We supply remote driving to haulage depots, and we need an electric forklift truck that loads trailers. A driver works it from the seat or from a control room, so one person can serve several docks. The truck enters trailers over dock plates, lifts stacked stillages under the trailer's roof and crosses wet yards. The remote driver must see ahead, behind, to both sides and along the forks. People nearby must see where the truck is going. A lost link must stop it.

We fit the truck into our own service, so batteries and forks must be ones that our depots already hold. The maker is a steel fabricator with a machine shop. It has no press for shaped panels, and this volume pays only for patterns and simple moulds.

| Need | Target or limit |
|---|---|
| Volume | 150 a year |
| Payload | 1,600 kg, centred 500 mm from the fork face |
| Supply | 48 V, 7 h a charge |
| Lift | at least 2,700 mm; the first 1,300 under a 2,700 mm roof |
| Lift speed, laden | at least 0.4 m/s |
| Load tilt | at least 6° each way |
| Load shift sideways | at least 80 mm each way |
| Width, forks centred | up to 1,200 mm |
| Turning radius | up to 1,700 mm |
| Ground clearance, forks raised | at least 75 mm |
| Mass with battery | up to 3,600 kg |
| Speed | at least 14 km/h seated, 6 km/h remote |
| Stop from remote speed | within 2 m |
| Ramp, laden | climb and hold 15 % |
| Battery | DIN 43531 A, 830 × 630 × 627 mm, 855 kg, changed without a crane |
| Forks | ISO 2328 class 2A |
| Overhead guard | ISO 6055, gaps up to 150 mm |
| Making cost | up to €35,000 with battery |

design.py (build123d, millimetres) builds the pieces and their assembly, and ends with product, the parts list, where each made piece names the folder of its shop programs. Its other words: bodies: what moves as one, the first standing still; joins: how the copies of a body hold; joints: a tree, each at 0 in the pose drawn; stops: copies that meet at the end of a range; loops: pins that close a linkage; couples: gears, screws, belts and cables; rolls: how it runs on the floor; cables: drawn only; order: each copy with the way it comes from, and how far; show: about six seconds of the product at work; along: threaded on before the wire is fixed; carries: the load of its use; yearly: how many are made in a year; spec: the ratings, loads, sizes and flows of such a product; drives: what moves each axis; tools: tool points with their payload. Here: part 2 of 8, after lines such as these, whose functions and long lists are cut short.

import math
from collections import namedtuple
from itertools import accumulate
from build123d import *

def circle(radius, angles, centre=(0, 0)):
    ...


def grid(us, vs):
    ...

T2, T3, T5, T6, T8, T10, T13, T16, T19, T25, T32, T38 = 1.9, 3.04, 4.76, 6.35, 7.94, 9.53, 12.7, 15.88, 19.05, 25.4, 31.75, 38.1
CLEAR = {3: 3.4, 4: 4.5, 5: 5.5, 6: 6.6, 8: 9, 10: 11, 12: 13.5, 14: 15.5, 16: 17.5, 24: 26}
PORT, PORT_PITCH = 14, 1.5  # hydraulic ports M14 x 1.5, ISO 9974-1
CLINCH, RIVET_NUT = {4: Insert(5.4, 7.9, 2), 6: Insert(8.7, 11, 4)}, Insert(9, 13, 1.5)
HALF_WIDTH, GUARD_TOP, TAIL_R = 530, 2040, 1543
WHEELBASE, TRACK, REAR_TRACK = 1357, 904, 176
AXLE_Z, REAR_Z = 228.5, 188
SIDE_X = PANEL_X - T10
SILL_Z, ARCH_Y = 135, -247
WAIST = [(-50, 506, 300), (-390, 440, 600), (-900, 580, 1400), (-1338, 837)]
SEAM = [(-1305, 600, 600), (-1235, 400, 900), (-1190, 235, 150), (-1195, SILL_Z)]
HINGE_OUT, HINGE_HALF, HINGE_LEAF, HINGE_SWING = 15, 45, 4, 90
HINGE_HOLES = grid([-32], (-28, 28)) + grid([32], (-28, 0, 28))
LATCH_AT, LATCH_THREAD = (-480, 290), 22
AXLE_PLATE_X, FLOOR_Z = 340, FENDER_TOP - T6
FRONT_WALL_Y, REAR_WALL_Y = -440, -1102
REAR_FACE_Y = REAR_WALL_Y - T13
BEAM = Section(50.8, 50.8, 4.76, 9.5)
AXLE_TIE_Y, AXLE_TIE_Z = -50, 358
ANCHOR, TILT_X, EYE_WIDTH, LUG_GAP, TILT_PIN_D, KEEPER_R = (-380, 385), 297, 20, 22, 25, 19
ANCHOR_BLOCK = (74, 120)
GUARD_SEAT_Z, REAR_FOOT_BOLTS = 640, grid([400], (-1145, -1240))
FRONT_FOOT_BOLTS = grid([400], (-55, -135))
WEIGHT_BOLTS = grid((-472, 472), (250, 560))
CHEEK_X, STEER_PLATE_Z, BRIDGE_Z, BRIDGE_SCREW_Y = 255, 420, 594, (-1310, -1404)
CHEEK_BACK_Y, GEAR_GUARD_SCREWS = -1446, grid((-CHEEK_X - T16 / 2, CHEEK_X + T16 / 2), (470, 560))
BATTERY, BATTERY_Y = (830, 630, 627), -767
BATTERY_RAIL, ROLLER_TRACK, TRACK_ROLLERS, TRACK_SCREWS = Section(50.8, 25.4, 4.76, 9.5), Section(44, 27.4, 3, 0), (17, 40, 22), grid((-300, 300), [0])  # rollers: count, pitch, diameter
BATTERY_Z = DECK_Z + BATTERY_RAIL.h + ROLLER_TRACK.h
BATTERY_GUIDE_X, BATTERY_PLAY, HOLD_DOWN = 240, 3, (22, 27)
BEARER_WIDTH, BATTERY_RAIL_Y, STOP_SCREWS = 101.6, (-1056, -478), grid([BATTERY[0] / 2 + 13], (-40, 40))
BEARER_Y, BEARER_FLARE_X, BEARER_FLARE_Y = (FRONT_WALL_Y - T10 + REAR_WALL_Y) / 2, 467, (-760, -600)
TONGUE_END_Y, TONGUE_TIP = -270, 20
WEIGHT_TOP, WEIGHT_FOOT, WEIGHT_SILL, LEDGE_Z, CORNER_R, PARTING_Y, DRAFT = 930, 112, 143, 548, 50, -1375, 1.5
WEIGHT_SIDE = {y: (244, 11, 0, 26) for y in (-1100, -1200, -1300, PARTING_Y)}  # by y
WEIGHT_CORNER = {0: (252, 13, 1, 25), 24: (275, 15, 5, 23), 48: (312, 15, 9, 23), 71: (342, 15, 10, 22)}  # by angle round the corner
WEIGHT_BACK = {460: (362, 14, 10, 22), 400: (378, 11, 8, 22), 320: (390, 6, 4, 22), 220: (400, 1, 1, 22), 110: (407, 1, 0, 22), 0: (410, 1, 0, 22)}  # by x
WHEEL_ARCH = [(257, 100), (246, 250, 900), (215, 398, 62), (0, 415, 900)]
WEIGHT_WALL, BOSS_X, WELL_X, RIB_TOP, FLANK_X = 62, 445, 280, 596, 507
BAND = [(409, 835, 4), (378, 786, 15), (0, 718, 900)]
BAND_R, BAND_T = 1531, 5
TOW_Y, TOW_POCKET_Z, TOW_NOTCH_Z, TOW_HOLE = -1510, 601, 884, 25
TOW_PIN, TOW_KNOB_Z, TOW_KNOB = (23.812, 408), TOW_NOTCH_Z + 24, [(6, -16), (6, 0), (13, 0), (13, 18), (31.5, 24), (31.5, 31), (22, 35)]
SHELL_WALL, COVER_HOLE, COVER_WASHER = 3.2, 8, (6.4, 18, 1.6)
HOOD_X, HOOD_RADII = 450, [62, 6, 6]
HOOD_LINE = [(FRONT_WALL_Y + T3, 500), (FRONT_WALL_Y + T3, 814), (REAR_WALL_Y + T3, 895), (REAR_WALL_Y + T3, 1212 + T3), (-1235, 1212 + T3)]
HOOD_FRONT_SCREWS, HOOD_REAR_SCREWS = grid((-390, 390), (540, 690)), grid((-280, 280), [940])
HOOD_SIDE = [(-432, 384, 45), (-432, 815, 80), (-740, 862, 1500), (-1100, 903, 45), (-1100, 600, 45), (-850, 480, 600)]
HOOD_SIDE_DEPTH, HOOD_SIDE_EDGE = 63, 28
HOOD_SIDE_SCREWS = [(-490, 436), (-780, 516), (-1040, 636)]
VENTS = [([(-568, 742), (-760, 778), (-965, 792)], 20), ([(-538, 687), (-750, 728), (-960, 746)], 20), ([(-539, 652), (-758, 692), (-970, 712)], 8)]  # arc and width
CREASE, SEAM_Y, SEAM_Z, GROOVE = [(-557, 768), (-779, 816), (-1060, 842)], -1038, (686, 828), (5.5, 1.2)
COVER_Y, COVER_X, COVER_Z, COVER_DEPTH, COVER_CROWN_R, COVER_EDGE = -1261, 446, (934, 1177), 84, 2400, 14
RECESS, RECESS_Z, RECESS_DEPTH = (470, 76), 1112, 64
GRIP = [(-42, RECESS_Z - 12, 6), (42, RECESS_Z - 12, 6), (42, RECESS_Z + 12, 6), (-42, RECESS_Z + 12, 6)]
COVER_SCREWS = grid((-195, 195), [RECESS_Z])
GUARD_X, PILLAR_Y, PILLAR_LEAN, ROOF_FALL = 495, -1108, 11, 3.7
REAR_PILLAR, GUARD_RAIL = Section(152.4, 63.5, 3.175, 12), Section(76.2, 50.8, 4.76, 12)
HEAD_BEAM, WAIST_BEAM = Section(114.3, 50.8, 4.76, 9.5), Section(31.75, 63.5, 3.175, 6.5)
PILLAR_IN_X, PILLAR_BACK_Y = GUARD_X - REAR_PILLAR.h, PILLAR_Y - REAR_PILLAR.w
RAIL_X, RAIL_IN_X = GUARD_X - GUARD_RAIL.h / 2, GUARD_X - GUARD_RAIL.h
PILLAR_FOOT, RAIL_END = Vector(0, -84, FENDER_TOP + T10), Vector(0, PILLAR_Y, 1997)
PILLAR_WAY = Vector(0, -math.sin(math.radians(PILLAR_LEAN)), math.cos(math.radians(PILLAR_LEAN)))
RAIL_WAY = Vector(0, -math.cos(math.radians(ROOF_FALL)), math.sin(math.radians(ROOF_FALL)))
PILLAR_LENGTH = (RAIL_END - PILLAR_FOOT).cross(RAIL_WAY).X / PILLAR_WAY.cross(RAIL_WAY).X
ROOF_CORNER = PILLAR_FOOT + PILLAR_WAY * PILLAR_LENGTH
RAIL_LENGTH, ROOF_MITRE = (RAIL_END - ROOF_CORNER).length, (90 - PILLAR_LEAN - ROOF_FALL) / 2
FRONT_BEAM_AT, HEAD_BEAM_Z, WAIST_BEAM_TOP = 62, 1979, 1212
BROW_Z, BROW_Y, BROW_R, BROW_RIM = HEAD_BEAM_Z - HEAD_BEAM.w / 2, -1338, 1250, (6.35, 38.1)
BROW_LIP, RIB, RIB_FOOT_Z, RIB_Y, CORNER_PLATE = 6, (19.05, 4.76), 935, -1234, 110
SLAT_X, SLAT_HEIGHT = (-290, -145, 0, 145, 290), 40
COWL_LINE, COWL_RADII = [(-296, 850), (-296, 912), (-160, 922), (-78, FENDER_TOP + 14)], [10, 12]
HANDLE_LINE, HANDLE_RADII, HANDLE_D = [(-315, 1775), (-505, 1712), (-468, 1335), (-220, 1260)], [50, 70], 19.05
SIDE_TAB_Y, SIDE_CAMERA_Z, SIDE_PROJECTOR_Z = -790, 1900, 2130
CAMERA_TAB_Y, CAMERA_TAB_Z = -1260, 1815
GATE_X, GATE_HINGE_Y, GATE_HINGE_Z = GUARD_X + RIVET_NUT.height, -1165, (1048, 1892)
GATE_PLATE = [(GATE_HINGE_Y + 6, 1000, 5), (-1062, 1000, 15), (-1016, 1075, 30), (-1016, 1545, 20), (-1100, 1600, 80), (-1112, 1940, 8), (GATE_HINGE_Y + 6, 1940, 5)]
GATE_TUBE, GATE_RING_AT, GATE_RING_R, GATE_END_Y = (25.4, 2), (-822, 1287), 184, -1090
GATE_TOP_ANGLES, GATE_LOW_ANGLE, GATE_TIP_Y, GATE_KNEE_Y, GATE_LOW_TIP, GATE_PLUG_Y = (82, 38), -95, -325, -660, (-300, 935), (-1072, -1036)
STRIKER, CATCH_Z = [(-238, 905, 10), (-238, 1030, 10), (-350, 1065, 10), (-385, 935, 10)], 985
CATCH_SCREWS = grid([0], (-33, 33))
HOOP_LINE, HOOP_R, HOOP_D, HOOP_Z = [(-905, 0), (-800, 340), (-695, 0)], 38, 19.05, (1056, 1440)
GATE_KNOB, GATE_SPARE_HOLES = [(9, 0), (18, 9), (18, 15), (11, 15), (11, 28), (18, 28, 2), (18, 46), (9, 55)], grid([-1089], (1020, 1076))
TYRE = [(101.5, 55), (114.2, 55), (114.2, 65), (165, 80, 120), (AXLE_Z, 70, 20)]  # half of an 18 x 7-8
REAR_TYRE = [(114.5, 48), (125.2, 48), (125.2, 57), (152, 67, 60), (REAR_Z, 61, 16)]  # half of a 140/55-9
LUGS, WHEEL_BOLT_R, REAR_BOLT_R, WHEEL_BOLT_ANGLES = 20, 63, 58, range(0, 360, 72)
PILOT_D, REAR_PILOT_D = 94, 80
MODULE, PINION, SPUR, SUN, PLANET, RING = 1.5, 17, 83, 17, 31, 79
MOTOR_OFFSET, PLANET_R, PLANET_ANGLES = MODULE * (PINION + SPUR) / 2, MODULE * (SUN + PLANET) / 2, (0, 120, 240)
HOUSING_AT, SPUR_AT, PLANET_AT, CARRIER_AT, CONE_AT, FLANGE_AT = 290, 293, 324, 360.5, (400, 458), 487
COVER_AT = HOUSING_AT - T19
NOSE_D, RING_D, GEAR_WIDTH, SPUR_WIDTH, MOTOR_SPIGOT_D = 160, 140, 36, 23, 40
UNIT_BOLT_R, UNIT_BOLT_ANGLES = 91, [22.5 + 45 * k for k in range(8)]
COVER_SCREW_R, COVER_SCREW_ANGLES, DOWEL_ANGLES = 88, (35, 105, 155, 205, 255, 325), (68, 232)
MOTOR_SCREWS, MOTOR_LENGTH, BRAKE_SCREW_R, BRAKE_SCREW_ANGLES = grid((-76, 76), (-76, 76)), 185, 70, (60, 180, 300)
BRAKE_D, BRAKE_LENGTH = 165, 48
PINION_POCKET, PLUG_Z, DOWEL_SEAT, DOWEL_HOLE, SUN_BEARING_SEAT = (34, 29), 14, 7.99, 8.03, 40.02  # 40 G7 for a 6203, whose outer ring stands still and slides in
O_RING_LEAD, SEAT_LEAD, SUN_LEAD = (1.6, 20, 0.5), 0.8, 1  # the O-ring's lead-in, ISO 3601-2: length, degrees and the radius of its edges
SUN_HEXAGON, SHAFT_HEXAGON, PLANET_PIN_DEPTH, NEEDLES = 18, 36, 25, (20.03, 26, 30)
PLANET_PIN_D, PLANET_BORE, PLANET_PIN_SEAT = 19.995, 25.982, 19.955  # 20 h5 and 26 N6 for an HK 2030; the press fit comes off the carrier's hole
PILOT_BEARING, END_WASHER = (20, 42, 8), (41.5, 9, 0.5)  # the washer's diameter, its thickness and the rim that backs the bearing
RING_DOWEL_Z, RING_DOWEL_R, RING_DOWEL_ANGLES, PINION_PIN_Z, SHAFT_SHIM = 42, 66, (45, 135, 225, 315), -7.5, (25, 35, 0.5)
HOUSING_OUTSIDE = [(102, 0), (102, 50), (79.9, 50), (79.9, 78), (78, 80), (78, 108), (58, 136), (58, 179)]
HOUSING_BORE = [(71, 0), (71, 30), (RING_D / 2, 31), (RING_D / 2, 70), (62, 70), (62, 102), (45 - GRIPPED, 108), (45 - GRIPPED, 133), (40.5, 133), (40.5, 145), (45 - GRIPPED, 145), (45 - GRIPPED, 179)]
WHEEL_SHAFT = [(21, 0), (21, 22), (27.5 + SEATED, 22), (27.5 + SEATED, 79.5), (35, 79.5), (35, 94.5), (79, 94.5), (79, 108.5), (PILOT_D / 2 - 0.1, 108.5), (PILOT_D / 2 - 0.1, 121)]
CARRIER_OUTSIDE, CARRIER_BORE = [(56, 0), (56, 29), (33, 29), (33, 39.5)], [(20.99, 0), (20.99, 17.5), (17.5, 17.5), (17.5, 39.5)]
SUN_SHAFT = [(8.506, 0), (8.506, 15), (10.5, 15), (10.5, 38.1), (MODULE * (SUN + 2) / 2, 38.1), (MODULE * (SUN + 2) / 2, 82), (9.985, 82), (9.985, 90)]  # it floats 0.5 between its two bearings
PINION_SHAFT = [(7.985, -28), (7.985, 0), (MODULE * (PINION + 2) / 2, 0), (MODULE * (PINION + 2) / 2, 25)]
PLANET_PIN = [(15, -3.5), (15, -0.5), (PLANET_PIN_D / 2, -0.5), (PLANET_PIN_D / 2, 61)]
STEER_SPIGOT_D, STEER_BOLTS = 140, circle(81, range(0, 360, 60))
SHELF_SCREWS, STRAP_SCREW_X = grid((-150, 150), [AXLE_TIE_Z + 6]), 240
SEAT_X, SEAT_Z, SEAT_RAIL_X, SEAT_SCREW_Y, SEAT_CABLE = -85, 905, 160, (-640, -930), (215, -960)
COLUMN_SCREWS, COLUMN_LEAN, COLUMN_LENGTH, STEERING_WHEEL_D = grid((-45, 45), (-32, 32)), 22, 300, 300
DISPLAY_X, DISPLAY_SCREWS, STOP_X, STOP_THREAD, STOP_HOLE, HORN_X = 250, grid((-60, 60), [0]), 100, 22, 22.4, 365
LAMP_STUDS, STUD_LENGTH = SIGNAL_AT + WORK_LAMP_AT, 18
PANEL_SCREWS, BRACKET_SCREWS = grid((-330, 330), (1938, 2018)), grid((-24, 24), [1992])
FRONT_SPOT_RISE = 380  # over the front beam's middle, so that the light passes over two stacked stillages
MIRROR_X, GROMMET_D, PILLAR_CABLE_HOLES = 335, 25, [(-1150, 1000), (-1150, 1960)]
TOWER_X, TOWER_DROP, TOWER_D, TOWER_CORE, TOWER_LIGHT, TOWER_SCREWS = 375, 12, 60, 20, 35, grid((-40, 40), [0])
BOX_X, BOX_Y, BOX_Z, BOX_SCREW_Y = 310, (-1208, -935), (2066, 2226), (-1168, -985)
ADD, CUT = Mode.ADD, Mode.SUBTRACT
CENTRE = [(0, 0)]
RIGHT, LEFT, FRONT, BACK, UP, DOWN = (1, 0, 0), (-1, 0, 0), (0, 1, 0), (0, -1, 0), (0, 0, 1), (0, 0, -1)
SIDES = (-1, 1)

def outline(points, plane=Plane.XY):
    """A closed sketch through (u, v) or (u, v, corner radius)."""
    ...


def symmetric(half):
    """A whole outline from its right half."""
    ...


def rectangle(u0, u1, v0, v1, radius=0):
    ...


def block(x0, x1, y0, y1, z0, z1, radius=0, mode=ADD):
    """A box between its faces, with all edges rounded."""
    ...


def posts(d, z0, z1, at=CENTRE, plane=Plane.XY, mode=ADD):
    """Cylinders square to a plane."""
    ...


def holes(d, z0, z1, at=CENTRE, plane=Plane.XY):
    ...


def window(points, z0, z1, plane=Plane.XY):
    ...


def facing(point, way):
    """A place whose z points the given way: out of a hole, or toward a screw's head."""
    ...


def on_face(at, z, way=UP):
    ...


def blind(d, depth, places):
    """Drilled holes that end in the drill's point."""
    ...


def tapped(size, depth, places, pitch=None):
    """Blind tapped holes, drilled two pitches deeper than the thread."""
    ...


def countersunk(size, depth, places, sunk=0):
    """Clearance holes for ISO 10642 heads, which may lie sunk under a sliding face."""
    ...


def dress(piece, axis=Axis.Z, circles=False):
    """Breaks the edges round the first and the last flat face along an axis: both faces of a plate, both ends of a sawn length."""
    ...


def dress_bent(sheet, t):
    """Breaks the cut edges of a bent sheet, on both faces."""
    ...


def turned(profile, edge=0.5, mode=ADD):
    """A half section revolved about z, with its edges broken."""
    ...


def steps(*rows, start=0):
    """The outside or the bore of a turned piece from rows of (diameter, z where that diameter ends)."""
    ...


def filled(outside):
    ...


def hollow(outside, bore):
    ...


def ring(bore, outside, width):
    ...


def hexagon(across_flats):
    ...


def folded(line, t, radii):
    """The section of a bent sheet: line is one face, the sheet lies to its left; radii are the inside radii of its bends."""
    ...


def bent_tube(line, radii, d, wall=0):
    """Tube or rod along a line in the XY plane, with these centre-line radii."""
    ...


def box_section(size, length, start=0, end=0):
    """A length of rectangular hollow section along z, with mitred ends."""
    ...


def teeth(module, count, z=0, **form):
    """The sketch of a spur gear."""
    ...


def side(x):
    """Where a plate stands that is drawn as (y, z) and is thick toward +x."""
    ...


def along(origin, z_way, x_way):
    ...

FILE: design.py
def make_axle_tie():
    with BuildPart() as part:
        box_section(BEAM, 2 * AXLE_PLATE_X)
        holes(5, BEAM.w / 2 - BEAM.wall, BEAM.w / 2, [(AXLE_TIE_Z - z, x + AXLE_PLATE_X) for x, z in SHELF_SCREWS], Plane.YZ)
    return part.part


def make_battery_bearer():
    half = BEARER_Y - REAR_WALL_Y
    with BuildPart() as part:  # a solid bar under the battery's left side
        block(AXLE_PLATE_X, AXLE_PLATE_X + BEARER_WIDTH, -half, half, 0, BEAM.h)
        tapped(10, 18, on_face(STOP_SCREWS, BEAM.h))
    return part.part


def make_door_bearer():
    """It carries the axle plate's moment on under the battery, past the door's opening."""
    inner, flank, outer = AXLE_PLATE_X, AXLE_PLATE_X + T25, AXLE_PLATE_X + BEARER_WIDTH
    with BuildPart() as part:  # its shoulder is butt-welded to the axle plate's end, and its tongue along the plate's flank; the toes on top are ground
        extrude(outline([(inner, REAR_WALL_Y), (outer, REAR_WALL_Y), (outer, BEARER_FLARE_Y[0], 200), (BEARER_FLARE_X, BEARER_FLARE_Y[1], 200), (BEARER_FLARE_X, FRONT_WALL_Y + 20, 40),
                         (flank + TONGUE_TIP, TONGUE_END_Y, 10), (flank, TONGUE_END_Y), (flank, FRONT_WALL_Y), (inner, FRONT_WALL_Y)]), BEAM.h)
        tapped(10, 18, on_face([(x, BEARER_Y + y) for x, y in STOP_SCREWS], BEAM.h))
        dress(part)
    return part.part


def make_battery_rail():
    top = BATTERY_RAIL.h / 2
    with BuildPart() as part:
        box_section(BATTERY_RAIL, 2 * AXLE_PLATE_X)
        holes(5, -top, BATTERY_RAIL.wall - top, [(0, x + AXLE_PLATE_X) for x, _ in TRACK_SCREWS], Plane.XZ)
    return part.part


def make_roller_track():
    (count, pitch, d), (width, height, wall, _), end = TRACK_ROLLERS, ROLLER_TRACK, AXLE_PLATE_X - 6
    with BuildPart() as part:  # the battery rolls out on these, 2 above the bearers; the rollers are drawn fast in their channel
        block(-end, end, -width / 2, width / 2, 0, height - 5)
        block(-end, end, wall - width / 2, width / 2 - wall, wall, height, mode=CUT)
        posts(d, 1 - width / 2, width / 2 - 1, [((k - (count - 1) / 2) * pitch, height - d / 2) for k in range(count)], Plane.XZ)
        holes(CLEAR[5], 0, wall, TRACK_SCREWS)
    return part.part


def make_battery_guide():
    back, top = BATTERY_Y - BATTERY[1] / 2, BATTERY_Z + BATTERY[2] + BATTERY_PLAY
    face, nose, head = back - BATTERY_PLAY, back + HOLD_DOWN[0], top + HOLD_DOWN[1]
    with BuildPart() as part:  # it keeps the battery against the front bulkhead, and its nose holds it down behind the stops if the truck tips
        extrude(outline([(REAR_WALL_Y, BATTERY_Z), (face, BATTERY_Z), (face, top, 2), (nose, top, 3), (nose, head, 10), (REAR_WALL_Y, head)]), T10)
    return part.part


def make_battery_stop():
    with BuildPart() as part:
        extrude(outline(rectangle(BATTERY[0] / 2 + 1, BATTERY[0] / 2 + 31, -70, 70, 6)), T25)
        holes(CLEAR[10], 0, T25, STOP_SCREWS)
        dress(part)
    return part.part


def make_anchor_block():
    with BuildPart() as part:  # it leads the tilt cylinder's pull into the axle plate
        extrude(outline(rectangle(-ANCHOR_BLOCK[0] / 2, ANCHOR_BLOCK[0] / 2, -ANCHOR_BLOCK[1] / 2, ANCHOR_BLOCK[1] / 2)), T25)
    return part.part


def make_anchor_lug():
    reach = FRONT_WALL_Y + T25 - ANCHOR[0]
    with BuildPart() as part:
        extrude(outline([(reach, -48), (32, -34, 28), (32, 34, 28), (reach, 48)]), T13)
        holes(TILT_PIN_D, 0, T13)
        holes(6, 0, T13, [(-KEEPER_R, 0)])
    return part.part


def make_guard_seat():
    with BuildPart() as part:
        extrude(outline(rectangle(360, SIDE_X, -1272, REAR_FACE_Y)), T13)
        holes(12, 0, T13, REAR_FOOT_BOLTS)
        dress(part)
    return part.part


def make_cheek():
    with BuildPart() as part:
        extrude(outline([(REAR_FACE_Y, SILL_Z), (-1160, SILL_Z, 20), (CHEEK_BACK_Y, 395, 30), (CHEEK_BACK_Y, BRIDGE_Z), (REAR_FACE_Y, BRIDGE_Z)]), T16)
        tapped(6, 11, [facing((CHEEK_BACK_Y, z, T16 / 2), LEFT) for _, z in GEAR_GUARD_SCREWS[:2]])
        tapped(8, 17, [facing((y, BRIDGE_Z, T16 / 2), FRONT) for y in BRIDGE_SCREW_Y])
        blind(DOWEL_SEAT, 14, [facing((-WHEELBASE, BRIDGE_Z, T16 / 2), FRONT)])
        dress(part)
    return part.part


def make_gear_guard():
    with BuildPart() as part:  # it keeps spray and fingers from the steering gears
        extrude(outline(rectangle(-CHEEK_X - T16, CHEEK_X + T16, STEER_PLATE_Z + T25 + 1, BRIDGE_Z + T16, 6)), T2)
        holes(CLEAR[6], 0, T2, GEAR_GUARD_SCREWS)
        dress(part)
    return part.part


def make_steering_plate():
    with BuildPart() as part:
        extrude(outline(rectangle(-CHEEK_X, CHEEK_X, -93, REAR_FACE_Y + WHEELBASE)), T25)
        holes(STEER_SPIGOT_D, 0, T25)
        holes(CLEAR[10], 0, T25, STEER_BOLTS)
        dress(part)
    return part.part


# Counterweight and covers


def weight_stations():
    """Place, outward direction and row of each station, from the left front round the back to the right front."""
    lean, corner_x = math.tan(math.radians(DRAFT)), HALF_WIDTH - 1 - CORNER_R
    corner = Vector(corner_x, -math.sqrt((TAIL_R - CORNER_R) ** 2 - corner_x**2))
    half = [(Vector(HALF_WIDTH - lean * (y - PARTING_Y), y), Vector(1, 0), row) for y, row in WEIGHT_SIDE.items()]
    half += [(corner + Vector(*circle(CORNER_R, [-a])[0]), Vector(*circle(1, [-a])[0]), row) for a, row in WEIGHT_CORNER.items()]
    half += [(at := Vector(x, -math.sqrt(TAIL_R**2 - x**2)), at.normalized(), row) for x, row in WEIGHT_BACK.items()]
    return [(Vector(-p.X, p.Y), Vector(-n.X, n.Y), row) for p, n, row in half[:-1]] + half[::-1]


def weight_levels():
    """The lines that run round the counterweight: foot, sill, both sides of the crease and of the ledge, and the top."""
    stations, lean = weight_stations(), math.tan(math.radians(DRAFT))
    run = [0, *accumulate((b[0] - a[0]).length for a, b in zip(stations, stations[1:]))]
    columns = [[p - n * inset + Vector(0, 0, z) for z, inset in (
        (WEIGHT_FOOT - 10, under + foot + 8), (WEIGHT_SILL - 3, under + foot), (WEIGHT_SILL, under + 8), (WEIGHT_SILL + 9, under), (crease - 18, under), (crease, 0),
        (LEDGE_Z, 0), (LEDGE_Z + 14, ledge), (WEIGHT_TOP + lean * (p.Y - PARTING_Y), 0))] for p, n, (crease, under, ledge, foot) in stations]
    return [Wire([Edge.make_spline(list(level), parameters=run), Edge.make_line(level[-1], level[0])]) for level in zip(*columns)]


def tow_pockets(wall=0):
    """The towing mouth and the notch for the pin's knob; with wall, the iron behind them."""
    mouth, notch = ((TOW_Y + 27 + wall, 60, 30, 14), (-1548, 235, 42, 16)), ((TOW_Y + 40 + wall, 62, 14), (-1548, 155, -1.2))
    loft([outline(rectangle(-w - wall, w + wall, TOW_POCKET_Z - h - wall, TOW_POCKET_Z + h + wall, r + wall), Plane.XZ.offset(-y)) for y, w, h, r in mouth], mode=CUT)
    loft([outline(rectangle(-w - wall, w + wall, TOW_NOTCH_Z + rise - wall, 990 + wall, 22 + wall), Plane.XZ.offset(-y)) for y, w, rise in notch], mode=CUT)


def weight_skin():
    """The counterweight as its pattern forms it, drafted both ways from the parting."""
    lean = math.tan(math.radians(DRAFT))
    with BuildPart() as part:
        add(Solid.make_loft(weight_levels(), ruled=True))
        fillet(part.faces().sort_by(Axis.Z)[-1].edges().sort_by(SortBy.LENGTH)[-1], 24)
        flank = [(REAR_FACE_Y, WEIGHT_FOOT + 7), (REAR_FACE_Y, 612), (-1280, 618, 20), (-1280, WEIGHT_TOP - 3, 10), (-1560, WEIGHT_TOP + 4), (-1560, WEIGHT_FOOT + 5), (PARTING_Y, WEIGHT_FOOT)]
        extrude(outline(flank, Plane.YZ), 600, both=True, mode=Mode.INTERSECT)
        seam = [(-1100, 90), (-1100, 950), (-1373, 950), *[(y - 3, z, *r) for y, z, *r in WAIST[-1:] + SEAM[:-1]], (-1200, 90)]
        for s in SIDES:  # the side frames lie in these steps
            bed = Plane((s * FLANK_X, PARTING_Y, 0), x_dir=(-s * lean, 1, 0), z_dir=(1, s * lean, 0))
            extrude(outline([(y - PARTING_Y, *rest) for y, *rest in seam], bed), s * 60, mode=CUT)
        tow_pockets()
        with BuildPart(mode=CUT):  # recess for the band
            extrude(outline(symmetric([(x and x + 3, z, r) for x, z, r in BAND]), Plane.XZ.offset(1465)), 90, taper=-DRAFT)
            holes(2 * BAND_R - 0.3, 600, 900)
    return part.part


def weight_core(prints=0):
    """The room for the steering unit and the controllers, and the wheel arch; prints lengthens it into the mould."""
    x, front, floor = HALF_WIDTH - WEIGHT_WALL, REAR_FACE_Y + 15 + prints, WEIGHT_FOOT + WEIGHT_WALL
    with BuildPart() as part:
        extrude(outline(symmetric([(BOSS_X, front), (BOSS_X, -1182, 20), (x, -1215, 20), (x, -1600)]), Plane.XY.offset(floor)), WEIGHT_TOP - WEIGHT_WALL - floor)
        posts(2 * (TAIL_R - WEIGHT_WALL), 0, WEIGHT_TOP, mode=Mode.INTERSECT)
        fillet(part.edges().filter_by(lambda edge: edge.center().Y < -1400).filter_by(Axis.Z), 16)
        fillet(part.edges().filter_by(lambda edge: edge.center().Y < front - 1).filter_by(Axis.Z, reverse=True), 6)
        for s in SIDES:  # a rib on each side of the wheel well
            block(*sorted((s * WELL_X, s * (WELL_X + WEIGHT_WALL - 10))), -1600, -900, 0, RIB_TOP, 12, CUT)
        tow_pockets(24)
        extrude(outline(rectangle(-WELL_X, WELL_X, -1450, front, 10), Plane.XY.offset(100 - prints)), 100 + prints)
        extrude(outline(symmetric([(WHEEL_ARCH[0][0], 99 - prints), *WHEEL_ARCH]), Plane.XZ.offset(1400)), 150 + prints)
    return part.part


def make_counterweight():
    with BuildPart() as part:
        add(weight_skin())
        add(weight_core(), mode=CUT)
        blind(TOW_HOLE, WEIGHT_TOP - TOW_KNOB_Z + TOW_PIN[1] - 0.3 * (TOW_HOLE - TOW_PIN[0]), on_face([(0, TOW_Y)], WEIGHT_TOP))
        tapped(24, 50, [facing((x, REAR_FACE_Y, z), FRONT) for x, z in WEIGHT_BOLTS])
    return part.part


def on_tail(points, radius, t):
    """A skin of that outline, as seen from behind, curved about the front axle."""
    curve = Face.extrude(Edge.make_circle(radius, Plane.XY.offset(600), 240, 300), (0, 0, 300))
    prism = Solid.extrude(outline(points, Plane.XZ.offset(1400)).face(), (0, -200, 0))
    face = (curve & prism).face()
    add(Solid.thicken(face, t * (1 if face.normal_at().Y < 0 else -1)))


def make_rear_band():
    with BuildPart() as part:
        on_tail(symmetric(BAND), BAND_R, BAND_T)
    return part.part


def reflector(points, way):
    with BuildPart() as part:
        on_tail([(way * x, z, 2) for x, z in points], BAND_R + BAND_T, 4)
    return part.part


def make_tow_pin():
    with BuildPart() as part:
        posts(TOW_PIN[0], -TOW_PIN[1], 0)
        tapped(12, 20, on_face(CENTRE, 0))
    return part.part


def make_tow_knob():
    with BuildPart() as part:
        turned(filled(TOW_KNOB), 1)
    return part.part


def hood_side_form(wall=0):
    """The outside of a hood side, or with wall its inside: the rim lies on z = 0."""
    with BuildPart() as part:
        with BuildSketch():
            add(outline(HOOD_SIDE))
            if wall:
                offset(amount=-wall)
        extrude(amount=HOOD_SIDE_DEPTH - wall, taper=4)
        fillet(part.faces().sort_by(Axis.Z)[-1].edges(), HOOD_SIDE_EDGE - wall)
    return part.part


def vent_outline(points, width):
    with BuildSketch() as sketch:
        SlotArc(Edge.make_three_point_arc(*points), width)
    return sketch.sketch


def groove_outlines():
    """The crease over the vents and the upright seam behind them."""
    with BuildSketch() as seam:
        SlotCenterPoint((SEAM_Y, sum(SEAM_Z) / 2), (SEAM_Y, SEAM_Z[1]), GROOVE[0])
    return [vent_outline(CREASE, GROOVE[0]), seam.sketch]


def hood_side(way):
    with BuildPart() as part:
        add(hood_side_form())
        add(hood_side_form(SHELL_WALL), mode=CUT)
        for vent in VENTS:
            extrude(Pos(0, 0, HOOD_SIDE_DEPTH) * vent_outline(*vent), 2 * SHELL_WALL, DOWN, mode=CUT)
        for groove in groove_outlines():
            extrude(Pos(0, 0, HOOD_SIDE_DEPTH) * groove, GROOVE[1], DOWN, mode=CUT)
        holes(COVER_HOLE, HOOD_SIDE_DEPTH - 2 * SHELL_WALL, HOOD_SIDE_DEPTH, HOOD_SIDE_SCREWS)
        if way < 0:
            mirror(about=Plane.YZ, mode=Mode.REPLACE)
    return part.part


def make_left_hood_side():
    return hood_side(-1)


def make_right_hood_side():
    return hood_side(1)


def rear_cover_form(wall=0):
    """The outside of the rear cover, or with wall its inside: the rim lies on z = 0."""
    with BuildPart() as part:
        extrude(outline(rectangle(wall - COVER_X, COVER_X - wall, COVER_Z[0] + wall, COVER_Z[1] - wall, 26 - wall)), COVER_DEPTH + 5, taper=4)
        posts(2 * (COVER_CROWN_R - wall), -1300, -800, [(0, COVER_DEPTH - COVER_CROWN_R)], Plane.XZ, Mode.INTERSECT)
        fillet(part.faces().sort_by(Axis.Z)[-1].edges(), COVER_EDGE - wall)
        with BuildSketch(Plane.XY.offset(RECESS_DEPTH - wall)):
            with Locations((0, RECESS_Z)):
                SlotOverall(RECESS[0] - 12 + 1.4 * wall, RECESS[1] - 12 + 1.4 * wall)
        extrude(amount=30, taper=-20, mode=CUT)
        fillet([edge for face in part.faces() for rim in face.inner_wires() for edge in rim.edges()], 7 - wall)
        fillet(part.faces().filter_by(Plane.XY).sort_by(Axis.Z)[1].edges(), 3 + wall)
    return part.part


def make_rear_cover():
    with BuildPart() as part:
        add(rear_cover_form())
        add(rear_cover_form(SHELL_WALL), mode=CUT)
        window(GRIP, 0, COVER_DEPTH)
        holes(COVER_HOLE, 0, COVER_DEPTH, COVER_SCREWS)
    return part.part


def make_hood():
    top = Plane((*HOOD_LINE[1], 0), x_dir=(Vector(HOOD_LINE[2]) - Vector(HOOD_LINE[1])), z_dir=(HOOD_LINE[1][1] - HOOD_LINE[2][1], HOOD_LINE[2][0] - HOOD_LINE[1][0], 0))
    notch, hole = (top.to_local_coords(Vector(y, hood_top(y), x)) for x, y in ((0, REAR_WALL_Y + 30), SEAT_CABLE))
    with BuildPart() as part:  # screwed down; the battery is unplugged, rolled out and served through the side door
        extrude(outline(folded(HOOD_LINE, T3, HOOD_RADII)), HOOD_X, both=True)
        for s in SIDES:  # its back passes between the pillars
            window(rectangle(notch.X, notch.X + 300, s * (PILLAR_IN_X - 3), s * 500), -400, 50, top)
        holes(CLEAR[6], FRONT_WALL_Y, FRONT_WALL_Y + T3, [(z, x) for x, z in HOOD_FRONT_SCREWS], Plane.YZ)
        holes(CLEAR[6], REAR_WALL_Y, REAR_WALL_Y + T3, [(z, x) for x, z in HOOD_REAR_SCREWS], Plane.YZ)
        holes(GROMMET_D, -10, 10, [(hole.X, hole.Y)], top)
        dress_bent(part, T3)
    return part.part


# Overhead guard and gates


def gate_hinge_holes(way):
    return [(GATE_HINGE_Y + u, z + v) for z in GATE_HINGE_Z for u, v in HINGE_HOLES if u * way > 0]


def rear_pillar(way):
    foot, middle = GUARD_SEAT_Z + T13, PILLAR_Y - REAR_PILLAR.w / 2
    skin = REAR_PILLAR.h / 2
    with BuildPart() as part:
        box_section(REAR_PILLAR, GUARD_TOP - T3 - foot)
        holes(RIVET_NUT.hole, *sorted((way * skin, way * (skin - REAR_PILLAR.wall))), [(y - middle, z - foot) for y, z in gate_hinge_holes(-1)], Plane.XZ)
        if way < 0:  # the roof loom runs up in the left one
            holes(GROMMET_D, skin - REAR_PILLAR.wall, skin, [(y - middle, z - foot) for y, z in PILLAR_CABLE_HOLES], Plane.XZ)
    return part.part


def make_left_rear_pillar():
    return rear_pillar(-1)


def make_right_rear_pillar():
    return rear_pillar(1)


def make_pillar_cap():
    with BuildPart() as part:
        with BuildSketch():
            RectangleRounded(REAR_PILLAR.h, REAR_PILLAR.w, REAR_PILLAR.r)
            Circle(2, mode=CUT)  # vent
        extrude(amount=T3)
        dress(part)
    return part.part


def catch_at():
    return (CATCH_Z - PILLAR_FOOT.Z) / PILLAR_WAY.Z


def make_front_pillar():
    with BuildPart() as part:
        box_section(GUARD_RAIL, PILLAR_LENGTH, -PILLAR_LEAN, ROOF_MITRE)
        holes(5, -GUARD_RAIL.w / 2, GUARD_RAIL.wall - GUARD_RAIL.w / 2, [(u, catch_at() + v) for u, v in CATCH_SCREWS], Plane.YZ)
    return part.part


def make_roof_rail():
    with BuildPart() as part:
        box_section(GUARD_RAIL, RAIL_LENGTH, -ROOF_MITRE, ROOF_FALL)
    return part.part


def rib(length, start=0, end=0):
    """A flat bar along z, with mitred ends, on the outside of a pillar or a rail."""
    (width, t), slopes = RIB, [math.tan(math.radians(a)) for a in (start, end)]
    with BuildPart() as part:
        extrude(outline([(x, z + x * slope) for z, slope, way in ((0, slopes[0], 1), (length, slopes[1], -1)) for x in (-way * width / 2, way * width / 2)], Plane.XZ), t / 2, both=True)
    return part.part


def make_front_pillar_rib():
    return rib(PILLAR_LENGTH, -PILLAR_LEAN, ROOF_MITRE)


def make_roof_rail_rib():
    return rib(RAIL_LENGTH, -ROOF_MITRE, ROOF_FALL)


def make_rear_pillar_rib():
    return rib(GUARD_TOP - T3 - RIB_FOOT_Z)


def make_corner_plate():
    """It fills the inside corner between a front pillar and its roof rail."""
    corner = ROOF_CORNER + (RAIL_WAY - PILLAR_WAY) * (GUARD_RAIL.w / 2 / RAIL_WAY.cross(PILLAR_WAY).length)
    down, back = corner - PILLAR_WAY * CORNER_PLATE, corner + RAIL_WAY * CORNER_PLATE
    points = [(corner, 0), (down, 0), (down + RAIL_WAY * 8, 0), (corner + (RAIL_WAY - PILLAR_WAY) * 8, CORNER_PLATE), (back - PILLAR_WAY * 8, 0), (back, 0)]
    with BuildPart() as part:
        extrude(outline([(p.Y, p.Z, radius) for p, radius in points]), T5)
        dress(part)
    return part.part


def make_front_beam():
    with BuildPart() as part:
        box_section(GUARD_RAIL, 2 * RAIL_IN_X)
        holes(RIVET_NUT.hole, -GUARD_RAIL.w / 2, GUARD_RAIL.wall - GUARD_RAIL.w / 2, [(0, RAIL_IN_X + MIRROR_X)], Plane.YZ)
        holes(5, -GUARD_RAIL.h / 2, GUARD_RAIL.wall - GUARD_RAIL.h / 2, [(-TOWER_DROP, RAIL_IN_X + TOWER_X + u) for u, _ in TOWER_SCREWS], Plane.XZ)
        dress(part)
    return part.part


def make_head_beam():
    with BuildPart() as part:
        box_section(HEAD_BEAM, 2 * PILLAR_IN_X)
        for d, at in ((20, LAMP_STUDS), (5, PANEL_SCREWS + BRACKET_SCREWS)):  # the lamps' nuts lie in the large holes
            holes(d, HEAD_BEAM.h / 2 - HEAD_BEAM.wall, HEAD_BEAM.h / 2, [(HEAD_BEAM_Z - z, x + PILLAR_IN_X) for x, z in at], Plane.XZ)
        dress(part)
    return part.part


def make_lamp_panel():
    with BuildPart() as part:
        extrude(outline(rectangle(8 - PILLAR_IN_X, PILLAR_IN_X - 8, BROW_Z + 4, GUARD_TOP - 5, 6)), T2)
        holes(CLEAR[8], 0, T2, LAMP_STUDS)
        holes(CLEAR[5], 0, T2, PANEL_SCREWS + BRACKET_SCREWS)
        dress(part)
    return part.part


def make_waist_beam():
    with BuildPart() as part:
        box_section(WAIST_BEAM, 2 * PILLAR_IN_X)
        dress(part)
    return part.part


def make_cover_bracket():
    back, top = COVER_Y - RECESS_DEPTH + SHELL_WALL, WAIST_BEAM_TOP - WAIST_BEAM.w
    with BuildPart() as part:
        extrude(outline([(-1215, top), (-1250, top), (-1250, RECESS_Z + 15, 15), (back, RECESS_Z + 15), (back, RECESS_Z - 15), (-1215, RECESS_Z - 15, 40)]), T10)
        tapped(6, 12, [facing((back, RECESS_Z, T10 / 2), LEFT)])
    return part.part


def make_brow_plate():
    with BuildPart() as part:
        posts(2 * (BROW_R + BROW_LIP), 0, T5, [(0, BROW_Y + BROW_R)])
        block(-PILLAR_IN_X, PILLAR_IN_X, -1400, -1150, 0, T5, mode=Mode.INTERSECT)
        dress(part)
    return part.part


def brow_angle():
    return 2 * math.degrees(math.asin((PILLAR_IN_X - 3) / BROW_R))


def make_brow_rim():
    with BuildPart() as part:
        revolve(outline(rectangle(BROW_R - BROW_RIM[0], BROW_R, 0, BROW_RIM[1]), Plane.XZ), Axis.Z, brow_angle())
    return part.part


def make_roof_slat():
    up = Vector(0, RAIL_WAY.Z, -RAIL_WAY.Y)
    nose = [ROOF_CORNER + RAIL_WAY * (FRONT_BEAM_AT + GUARD_RAIL.h / 2) + up * h for h in (22 - SLAT_HEIGHT, 22)]
    back = PILLAR_BACK_Y + HEAD_BEAM.h
    with BuildPart() as part:  # its raised end carries the roof box
        extrude(outline([*[(p.Y, p.Z) for p in nose], (BOX_Y[1] + 45, 2006, 20), (BOX_Y[1], BOX_Z[0]), (back, BOX_Z[0]), (back, 1986)]), T10)
        tapped(6, 12, [facing((y, BOX_Z[0], T10 / 2), FRONT) for y in BOX_SCREW_Y])
        dress(part)
    return part.part


def make_rear_foot():
    with BuildPart() as part:
        extrude(outline(rectangle(383, GUARD_X + 10, PILLAR_BACK_Y - 8, PILLAR_Y + 5, 6)), T13)
        holes(CLEAR[12], 0, T13, REAR_FOOT_BOLTS)
        dress(part)
    return part.part


def make_front_foot():
    with BuildPart() as part:
        extrude(outline(rectangle(378, GUARD_X + 10, -155, -32, 6)), T10)
        holes(CLEAR[10], 0, T10, FRONT_FOOT_BOLTS)
        dress(part)
    return part.part


def dash(x, back=0):
    """A place on the cowl's top, whose z points out of it."""
    rear, front = Vector(0, *COWL_LINE[1]), Vector(0, *COWL_LINE[2])
    way = (front - rear).normalized()
    out = Vector(0, -way.Z, way.Y)
    return along((rear + front) / 2 + Vector(x, 0, 0) - way * back + out * T3, out, RIGHT)


def dash_holes(screw, button):
    screws = [(x + u, v) for x, at in ((SEAT_X, COLUMN_SCREWS), (DISPLAY_X, DISPLAY_SCREWS)) for u, v in at]
    return (screw, screws), (24, grid((SEAT_X, DISPLAY_X), [0])), (button, [(STOP_X, 0)])


def make_cowl():
    with BuildPart() as part:
        extrude(outline(folded(COWL_LINE, T3, COWL_RADII)), RAIL_IN_X, both=True)
        for d, at in dash_holes(CLEAR[6], STOP_HOLE):
            holes(d, -T3, 0, at, Plane(side(0).inverse() * dash(0)))
        dress_bent(part, T3)
    return part.part

def make_dash_plate():
    with BuildPart() as part:  # under the cowl; it bears the steering column
        extrude(outline(rectangle(SEAT_X - 160, HORN_X + 40, -50, 50, 8)), T6)
        holes(8, 0, T6, [(HORN_X, 0)])
        for d, at in dash_holes(6, 44):
            holes(d, 0, T6, at)
        dress(part)
    return part.part


def make_grab_handle():
    with BuildPart() as part:
        bent_tube(HANDLE_LINE, HANDLE_RADII, HANDLE_D)
    return part.part


def make_side_tab():
    with BuildPart() as part:
        extrude(outline(rectangle(SIDE_TAB_Y - 22, SIDE_TAB_Y + 22, SIDE_CAMERA_Z - 22, SIDE_PROJECTOR_Z + 22, 10)), T5)
        holes(CLEAR[8], 0, T5, grid([SIDE_TAB_Y], (SIDE_CAMERA_Z, SIDE_PROJECTOR_Z)))
        dress(part)
    return part.part


def make_camera_tab():
    with BuildPart() as part:
        extrude(outline(symmetric([(20, CAMERA_TAB_Z - 22, 10), (20, BROW_Z - T5)])), T5)
        holes(CLEAR[8], 0, T5, [(0, CAMERA_TAB_Z)])
        dress(part)
    return part.part


def make_spot_post():
    with BuildPart() as part:  # it is welded flat on the front beam's face
        extrude(outline(symmetric([(60, -24), (60, 20), (24, FRONT_SPOT_RISE + 24, 10)])), T8)
        holes(CLEAR[8], 0, T8, [(0, FRONT_SPOT_RISE)])
        dress(part)
    return part.part


def make_gate_plate():
    with BuildPart() as part:
        extrude(outline(GATE_PLATE), T6)
        holes(CLEAR[10], 0, T6, GATE_SPARE_HOLES)
        holes(8, 0, T6, [on_gate_tangent(angle, y) for angle in (GATE_TOP_ANGLES[0], GATE_LOW_ANGLE) for y in GATE_PLUG_Y])  # plug welds into the tubes
        dress(part, circles=True)
        holes(6, 0, T6, gate_hinge_holes(1))
    return part.part


def on_gate_tangent(angle, y):
    """The point at y of the tube that touches the ring at that angle."""
    ((y0, z0),) = circle(GATE_RING_R + GATE_TUBE[0] + 0.1, [angle], GATE_RING_AT)
    return y, z0 - (y - y0) / math.tan(math.radians(angle))


def gate_top_line():
    reach = (GATE_RING_R + GATE_TUBE[0] + 0.1) / math.cos(math.radians(GATE_TOP_ANGLES[0] - GATE_TOP_ANGLES[1]) / 2)
    corner = circle(reach, [sum(GATE_TOP_ANGLES) / 2], GATE_RING_AT)[0]
    return [on_gate_tangent(GATE_TOP_ANGLES[0], GATE_END_Y), corner, on_gate_tangent(GATE_TOP_ANGLES[1], GATE_TIP_Y)], [GATE_RING_R + GATE_TUBE[0] + 0.1]


def gate_low_line():
    return [on_gate_tangent(GATE_LOW_ANGLE, GATE_END_Y), on_gate_tangent(GATE_LOW_ANGLE, GATE_KNEE_Y), GATE_LOW_TIP], [100]


def make_gate_top_tube():
    with BuildPart() as part:
        bent_tube(*gate_top_line(), *GATE_TUBE)
        dress(part, Axis.X, circles=True)
    return part.part


def make_gate_low_tube():
    with BuildPart() as part:
        bent_tube(*gate_low_line(), *GATE_TUBE)
        dress(part, Axis.X, circles=True)
    return part.part


def make_gate_half_ring():
    with BuildPart() as part:
        with BuildSketch(Plane.XZ):
            with Locations((GATE_RING_R, 0)):
                Circle(GATE_TUBE[0] / 2)
                Circle(GATE_TUBE[0] / 2 - GATE_TUBE[1], mode=CUT)
        revolve(axis=Axis.Z, revolution_arc=180)
    return part.part


def make_gate_hoop():
    with BuildPart() as part:
        bent_tube(HOOP_LINE, [HOOP_R], HOOP_D, 2)
        dress(part, Axis.X, circles=True)
    return part.part


def hoop_crown():
    """How high the hoop's bend stands over its feet."""
    (foot, _), (middle, height), _ = HOOP_LINE
    return height - HOOP_R * math.hypot(middle - foot, height) / (middle - foot) + HOOP_R + HOOP_D / 2


def make_gate_knob():
    with BuildPart() as part:
        turned(filled(GATE_KNOB), 1)
    return part.part


def make_gate_striker():
    with BuildPart() as part:
        extrude(outline(STRIKER), T6)
        dress(part)
    return part.part


def make_gate_catch():
    with BuildPart() as part:
        block(RAIL_X - GATE_X, GATE_X - RAIL_X, -24, 24, 0, 62)
        fillet(part.edges().filter_by(Axis.X), 8)
        extrude(outline(rectangle(-13, 13, -42, 42, 6)), 4)
        holes(CLEAR[5], 0, 4, CATCH_SCREWS)
    return part.part


def make_hinge_leaf():
    """The fixed half: leaf, outer knuckles, pin and the stop at full swing."""
    with BuildPart() as part:
        block(-HINGE_OUT, HINGE_LEAF - HINGE_OUT, -50, 0, -HINGE_HALF, HINGE_HALF)
        block(-HINGE_OUT, 0, -6, 5, -HINGE_HALF, HINGE_HALF)
        posts(16, -HINGE_HALF, HINGE_HALF)
        block(-HINGE_OUT, 9, -15, 2, -20.1, 20.1, mode=CUT)
        block(-8.8, 9, 0, 9, -20.1, 20.1, mode=CUT)
        posts(8, -HINGE_HALF, HINGE_HALF)
        holes(CLEAR[6], -HINGE_OUT, 0, [p for p in HINGE_HOLES if p[0] < 0], Plane.YZ)
    return part.part


def hinge_flap(swing):
    """The moving half: leaf, middle knuckle and the lug that meets the stop after that swing."""
    face = T6 - HINGE_OUT
    with BuildPart() as part:
        block(face, face + HINGE_LEAF, 11, 50, -HINGE_HALF, HINGE_HALF)
        block(face, face + HINGE_LEAF, 0.5, 11, -20, 20)
        posts(16, -20, 20)
        with Locations(Rot(0, 0, swing)):
            block(-13, 0, -2, 2, -20, 20)
        holes(8.1, -20, 20)
        holes(CLEAR[6], face, 0, [p for p in HINGE_HOLES if p[0] > 0], Plane.YZ)
    return part.part


def make_latch_housing():
    with BuildPart() as part:
        turned(hollow(steps((32, 0), (LATCH_THREAD, T10 + T6), start=-8), steps((12.1, 10), (17, T10 + T6), start=-8)))
    return part.part


def make_latch_cam():
    with BuildPart() as part:
        turned(filled(steps((18, -8.05), (12, 10.05), (16, T10 + T6), start=-18)))
        block(-9, 42, -9, 9, -18, -13)
        block(-4, 4, -4, 4, 10, 20, mode=CUT)  # for the square key
    return part.part


# Wheels


def tyre_section(half):
    return half + [(p[0], -p[1], *p[2:]) for p in reversed(half)]


def make_front_tyre():
    with BuildPart() as part:
        revolve(outline(tyre_section(TYRE), Plane.XZ), Axis.Z)
        for way in SIDES:
            with Locations(*[Rot(0, 0, (k + way / 4) * 360 / LUGS) * Pos(AXLE_Z, 0, way * 52) * Rot(way * 18, way * -14, 0) for k in range(LUGS)]):
                Box(34, 17, 84, mode=CUT)
    return part.part


def make_rear_tyre():
    with BuildPart() as part:
        revolve(outline(tyre_section(REAR_TYRE), Plane.XZ), Axis.Z)
        for z in (-33, -11, 11, 33):
            revolve(outline(rectangle(REAR_Z - 3, REAR_Z + 1, z - 2, z + 2), Plane.XZ), Axis.Z, mode=CUT)
    return part.part


def rim(tyre, disc, pilot, bolt_r):
    (seat, width), (flange, _) = tyre[:2]
    half = [(seat, width), (flange - 0.2, width), (flange - 0.2, width + 7), (seat - 6, width + 7, 4)]
    with BuildPart() as part:
        revolve(outline(tyre_section(half), Plane.XZ), Axis.Z)
        posts(2 * seat - 8, *disc)
        holes(pilot, *disc)
        holes(CLEAR[14], *disc, circle(bolt_r, WHEEL_BOLT_ANGLES))
    return part.part


def make_front_rim():
    return rim(TYRE, (FLANGE_AT - TRACK / 2, FLANGE_AT - TRACK / 2 + 10), PILOT_D, WHEEL_BOLT_R)


def make_rear_rim():
    return rim(REAR_TYRE, (8, 18), REAR_PILOT_D, REAR_BOLT_R)


# Bearings and seals


def raceway(size):
    wide = size.outside / 2 - 3
    return wide, wide - size.cup * math.tan(math.radians(15))


def cone(size):
    """The inner ring of a taper roller bearing with its rollers, standing on its back face."""
    wide, narrow = raceway(size)
    with BuildPart() as part:
        turned([(size.bore / 2, 0), (wide - 4, 0), (wide - 0.03, size.width - size.cup), (narrow + 0.24, size.width - 1), (size.bore / 2, size.width - 1)], 1)
    return part.part


def cup(size):
    wide, narrow = raceway(size)
    with BuildPart() as part:
        turned([(wide, size.width - size.cup), (size.outside / 2, size.width - size.cup), (size.outside / 2, size.width), (narrow, size.width)], 1)
    return part.part


def plain_ring(bore, outside, width, edge=0.3):
    with BuildPart() as part:
        turned(ring(bore, outside, width), edge)
    return part.part


def lip_seal(bore, outside, width):
    r, big = bore / 2, outside / 2
    with BuildPart() as part:
        turned([(r + 1, 0), (big, 0), (big, width), (big - 2, width), (big - 2, 2), (r + 2.5, 2), (r + 2.5, width - 2), (r - 0.2, width - 3), (r - 0.2, width - 4)], 0.6)
    return part.part


# Drive unit


def ring_dowels(radius, z):
    return [facing((x, y, z), (x, y, 0)) for x, y in circle(radius, RING_DOWEL_ANGLES)]


def make_gear_housing():
    with BuildPart() as part:
        turned(hollow(HOUSING_OUTSIDE, HOUSING_BORE), 1)
        holes(PINION_POCKET[0], 0, PINION_POCKET[1], [(MOTOR_OFFSET, 0)])
        tapped(10, 17, on_face(circle(UNIT_BOLT_R, UNIT_BOLT_ANGLES), AXLE_PLATE_X - HOUSING_AT))
        tapped(8, 14, on_face(circle(COVER_SCREW_R, COVER_SCREW_ANGLES), 0, DOWN))
        blind(DOWEL_SEAT, 14, on_face(circle(COVER_SCREW_R, DOWEL_ANGLES), 0, DOWN))
        holes(PORT, -110, 110, [(0, PLUG_Z)], Plane.XZ)  # breather and drain
        blind(DOWEL_SEAT, 45, ring_dowels(105, RING_DOWEL_Z))
    return part.part


def motor_bore():
    """The half section of the cover's bore for the motor, from its lead-in at the outer face."""
    (length, angle, edge), r = O_RING_LEAD, MOTOR_SPIGOT_D / 2
    mouth = r + length * math.tan(math.radians(angle))
    return filled([(mouth + 1, -1), (mouth + 1, 0), (mouth, 0, edge), (r, length, edge), (r, T19)])


def make_gear_cover():
    with BuildPart() as part:  # it is laid on the housing with flange sealant
        extrude(outline([(-102, -102, 101), (MOTOR_OFFSET + 92, -102, 20), (MOTOR_OFFSET + 92, 102, 20), (-102, 102, 101)]), T19)
        dress(part)
        turned(filled([*steps((SUN_BEARING_SEAT, T19 - SEAT_LEAD), start=T19 - 12), (SUN_BEARING_SEAT / 2 + SEAT_LEAD, T19)]), 0, CUT)  # for a 6203
        holes(30, T19 - 14, T19)
        revolve(Pos(MOTOR_OFFSET, 0) * outline(motor_bore(), Plane.XZ), Axis((MOTOR_OFFSET, 0, 0), UP), mode=CUT)
        countersunk(8, T19, on_face(circle(COVER_SCREW_R, COVER_SCREW_ANGLES), 0, DOWN))
        holes(DOWEL_HOLE, 0, T19, circle(COVER_SCREW_R, DOWEL_ANGLES))
        tapped(8, 13, on_face([(x + MOTOR_OFFSET, y) for x, y in MOTOR_SCREWS], 0, DOWN))
    return part.part


def make_wheel_shaft():
    with BuildPart() as part:
        turned(filled(WHEEL_SHAFT), 0.8)
        with BuildPart(mode=CUT):
            posts(44, 0, WHEEL_SHAFT[1][1])
            window(hexagon(SHAFT_HEXAGON - 0.05), 0, WHEEL_SHAFT[1][1])
        tapped(12, 24, on_face(CENTRE, 0, DOWN))
        holes(14, WHEEL_SHAFT[6][1], WHEEL_SHAFT[7][1], circle(WHEEL_BOLT_R, WHEEL_BOLT_ANGLES))
    return part.part


def make_shaft_end_washer():
    d, t, rim = END_WASHER
    with BuildPart() as part:  # it draws the carrier against the wheel bearings until the shim stops it
        turned(filled(steps((d, t), start=-rim)), 0.3)
        holes(d - 6, -rim, 0)
        countersunk(12, t, on_face(CENTRE, 0, DOWN))
    return part.part


def make_planet_carrier():
    with BuildPart() as part:
        turned(hollow(CARRIER_OUTSIDE, CARRIER_BORE), 0.5)
        window(hexagon(SHAFT_HEXAGON), 0, CARRIER_BORE[-1][1])
        holes(PLANET_PIN_SEAT, 0, PLANET_PIN_DEPTH, circle(PLANET_R, PLANET_ANGLES))
    return part.part


def make_planet_pin():
    with BuildPart() as part:
        turned(filled(PLANET_PIN), 0.5)
    return part.part


def make_planet_gear():
    with BuildPart() as part:
        extrude(teeth(MODULE, PLANET), GEAR_WIDTH, UP)
        holes(PLANET_BORE, 0, GEAR_WIDTH)
    return part.part


def ring_gear_form():
    return dict(tip=1.25, root=0.85, backlash=-0.15)


def ring_gear_blank():
    return hollow(steps((RING_D - 0.15, GEAR_WIDTH)), [(*p, 0) for p in steps((MODULE * (RING - 2), GEAR_WIDTH))])


def make_ring_gear():
    with BuildPart() as part:  # a slip fit: it is turned in the housing until the dowels go in
        turned(ring_gear_blank(), 1)
        extrude(teeth(MODULE, RING, **ring_gear_form()), GEAR_WIDTH, UP, mode=CUT)
        blind(8.1, RING_D / 2 + 1 - RING_DOWEL_R, ring_dowels(RING_D / 2 + 1, HOUSING_AT + RING_DOWEL_Z - PLANET_AT))
    return part.part


def make_sun_shaft():
    (_, seat), (_, shoulder), (crest, end) = SUN_SHAFT[2], SUN_SHAFT[4], SUN_SHAFT[5]
    with BuildPart() as part:
        turned(filled([SUN_SHAFT[0], (*SUN_SHAFT[1], 0)]), 0.5)
        extrude(outline(hexagon(SUN_HEXAGON - 0.04), Plane.XY.offset(seat)), shoulder - seat)
        extrude(teeth(MODULE, SUN, shoulder), end - shoulder, UP)
        turned([(crest - 2 * SUN_LEAD, end + SUN_LEAD), (crest + SUN_LEAD, end + SUN_LEAD), (crest + SUN_LEAD, end - 2 * SUN_LEAD)], 0, CUT)  # it leads the teeth into the planets
        turned(filled([(*SUN_SHAFT[6], 0), SUN_SHAFT[7]]), 0.5)  # journal for the pilot bearing in the carrier
    return part.part


def make_spur_wheel():
    with BuildPart() as part:
        extrude(teeth(MODULE, SPUR), SPUR_WIDTH, UP)
        window(hexagon(SUN_HEXAGON), 0, SPUR_WIDTH)
    return part.part


def make_motor_pinion():
    with BuildPart() as part:
        turned(filled([PINION_SHAFT[0], (*PINION_SHAFT[1], 0)]), 0.5)
        extrude(teeth(MODULE, PINION), PINION_SHAFT[-1][1], UP)
        holes(6.1, -10, 10, [(0, PINION_PIN_Z)], Plane.YZ)
    return part.part


def make_drive_motor_stator():
    spigot = MOTOR_SPIGOT_D - 0.04
    with BuildPart() as part:
        extrude(outline(rectangle(-90, 90, -90, 90, 14)), -14)
        turned(filled(steps((160, -MOTOR_LENGTH + 10), (164, -14), (spigot, 3), (MOTOR_SPIGOT_D - 3.2, 5.8), (spigot, 9), start=-MOTOR_LENGTH)), 0.5)
        with PolarLocations(83, 16, 11.25):  # cooling ribs
            with Locations((0, 0, -MOTOR_LENGTH / 2)):
                Box(10, 5, MOTOR_LENGTH - 40)
        block(70, 118, -45, 45, -150, -50, 6)  # terminal box
        holes(111, -MOTOR_LENGTH + 24, -24)
        holes(25.1, -MOTOR_LENGTH, 9)
        holes(CLEAR[8], -14, 0, MOTOR_SCREWS)
        holes(8, -MOTOR_LENGTH, -MOTOR_LENGTH + 16, circle(BRAKE_SCREW_R, BRAKE_SCREW_ANGLES))
    return part.part


def make_drive_motor_rotor():
    nose = SPUR_AT - 1 - COVER_AT
    with BuildPart() as part:
        turned(filled(steps((20, -MOTOR_LENGTH - 4), (25, -MOTOR_LENGTH + 24.1), (110, -24.1), (25, nose), start=-MOTOR_LENGTH - 26)))
        holes(16, nose - 30, nose)
        holes(6, -15, 15, [(0, nose + PINION_PIN_Z)], Plane.YZ)
        block(0, 12.5, -2.99, 2.99, -MOTOR_LENGTH - 25, -MOTOR_LENGTH - 5)  # the brake's key, DIN 6885
    return part.part


def make_brake_magnet():
    with BuildPart() as part:
        turned(hollow(steps((BRAKE_D, BRAKE_LENGTH)), steps((40, 8), (124.5, 18.2), (40, BRAKE_LENGTH))), 1.5)
        holes(CLEAR[8], 0, BRAKE_LENGTH, circle(BRAKE_SCREW_R, [-a for a in BRAKE_SCREW_ANGLES]))
    return part.part


def make_brake_disc():
    with BuildPart() as part:
        turned(hollow(steps((36, 8.2), (122, 18), (36, 26), start=4), steps((20, 26), start=4)))
        block(0, 12.8, -3, 3, 4, 26, mode=CUT)
    return part.part


def make_oil_plug():
    with BuildPart() as part:
        turned(filled(steps((PORT, 0), start=-12)), 1)
        window(hexagon(6), -6, 0)
    return part.part


def make_breather():
    with BuildPart() as part:
        turned(filled(steps((PORT, 1), (10, 9), (16, 15), start=-12)), 1)
        extrude(outline(hexagon(17), Plane.XY.offset(1)), 6)
    return part.part


def make_pull_dowel():
    with BuildPart() as part:  # a screw in its end draws it out again
        add(pin(8, 36))
        holes(4.2, 28, 36)
    return part.part


def nipple():
    """A grease nipple or a bleed valve; its taper thread seals itself."""
    with BuildPart() as part:
        turned(filled(steps((6, 1), (4.5, 8), (6.5, 12), start=-6)), 0.8)
        extrude(outline(hexagon(8), Plane.XY.offset(1)), 4)
    return part.part
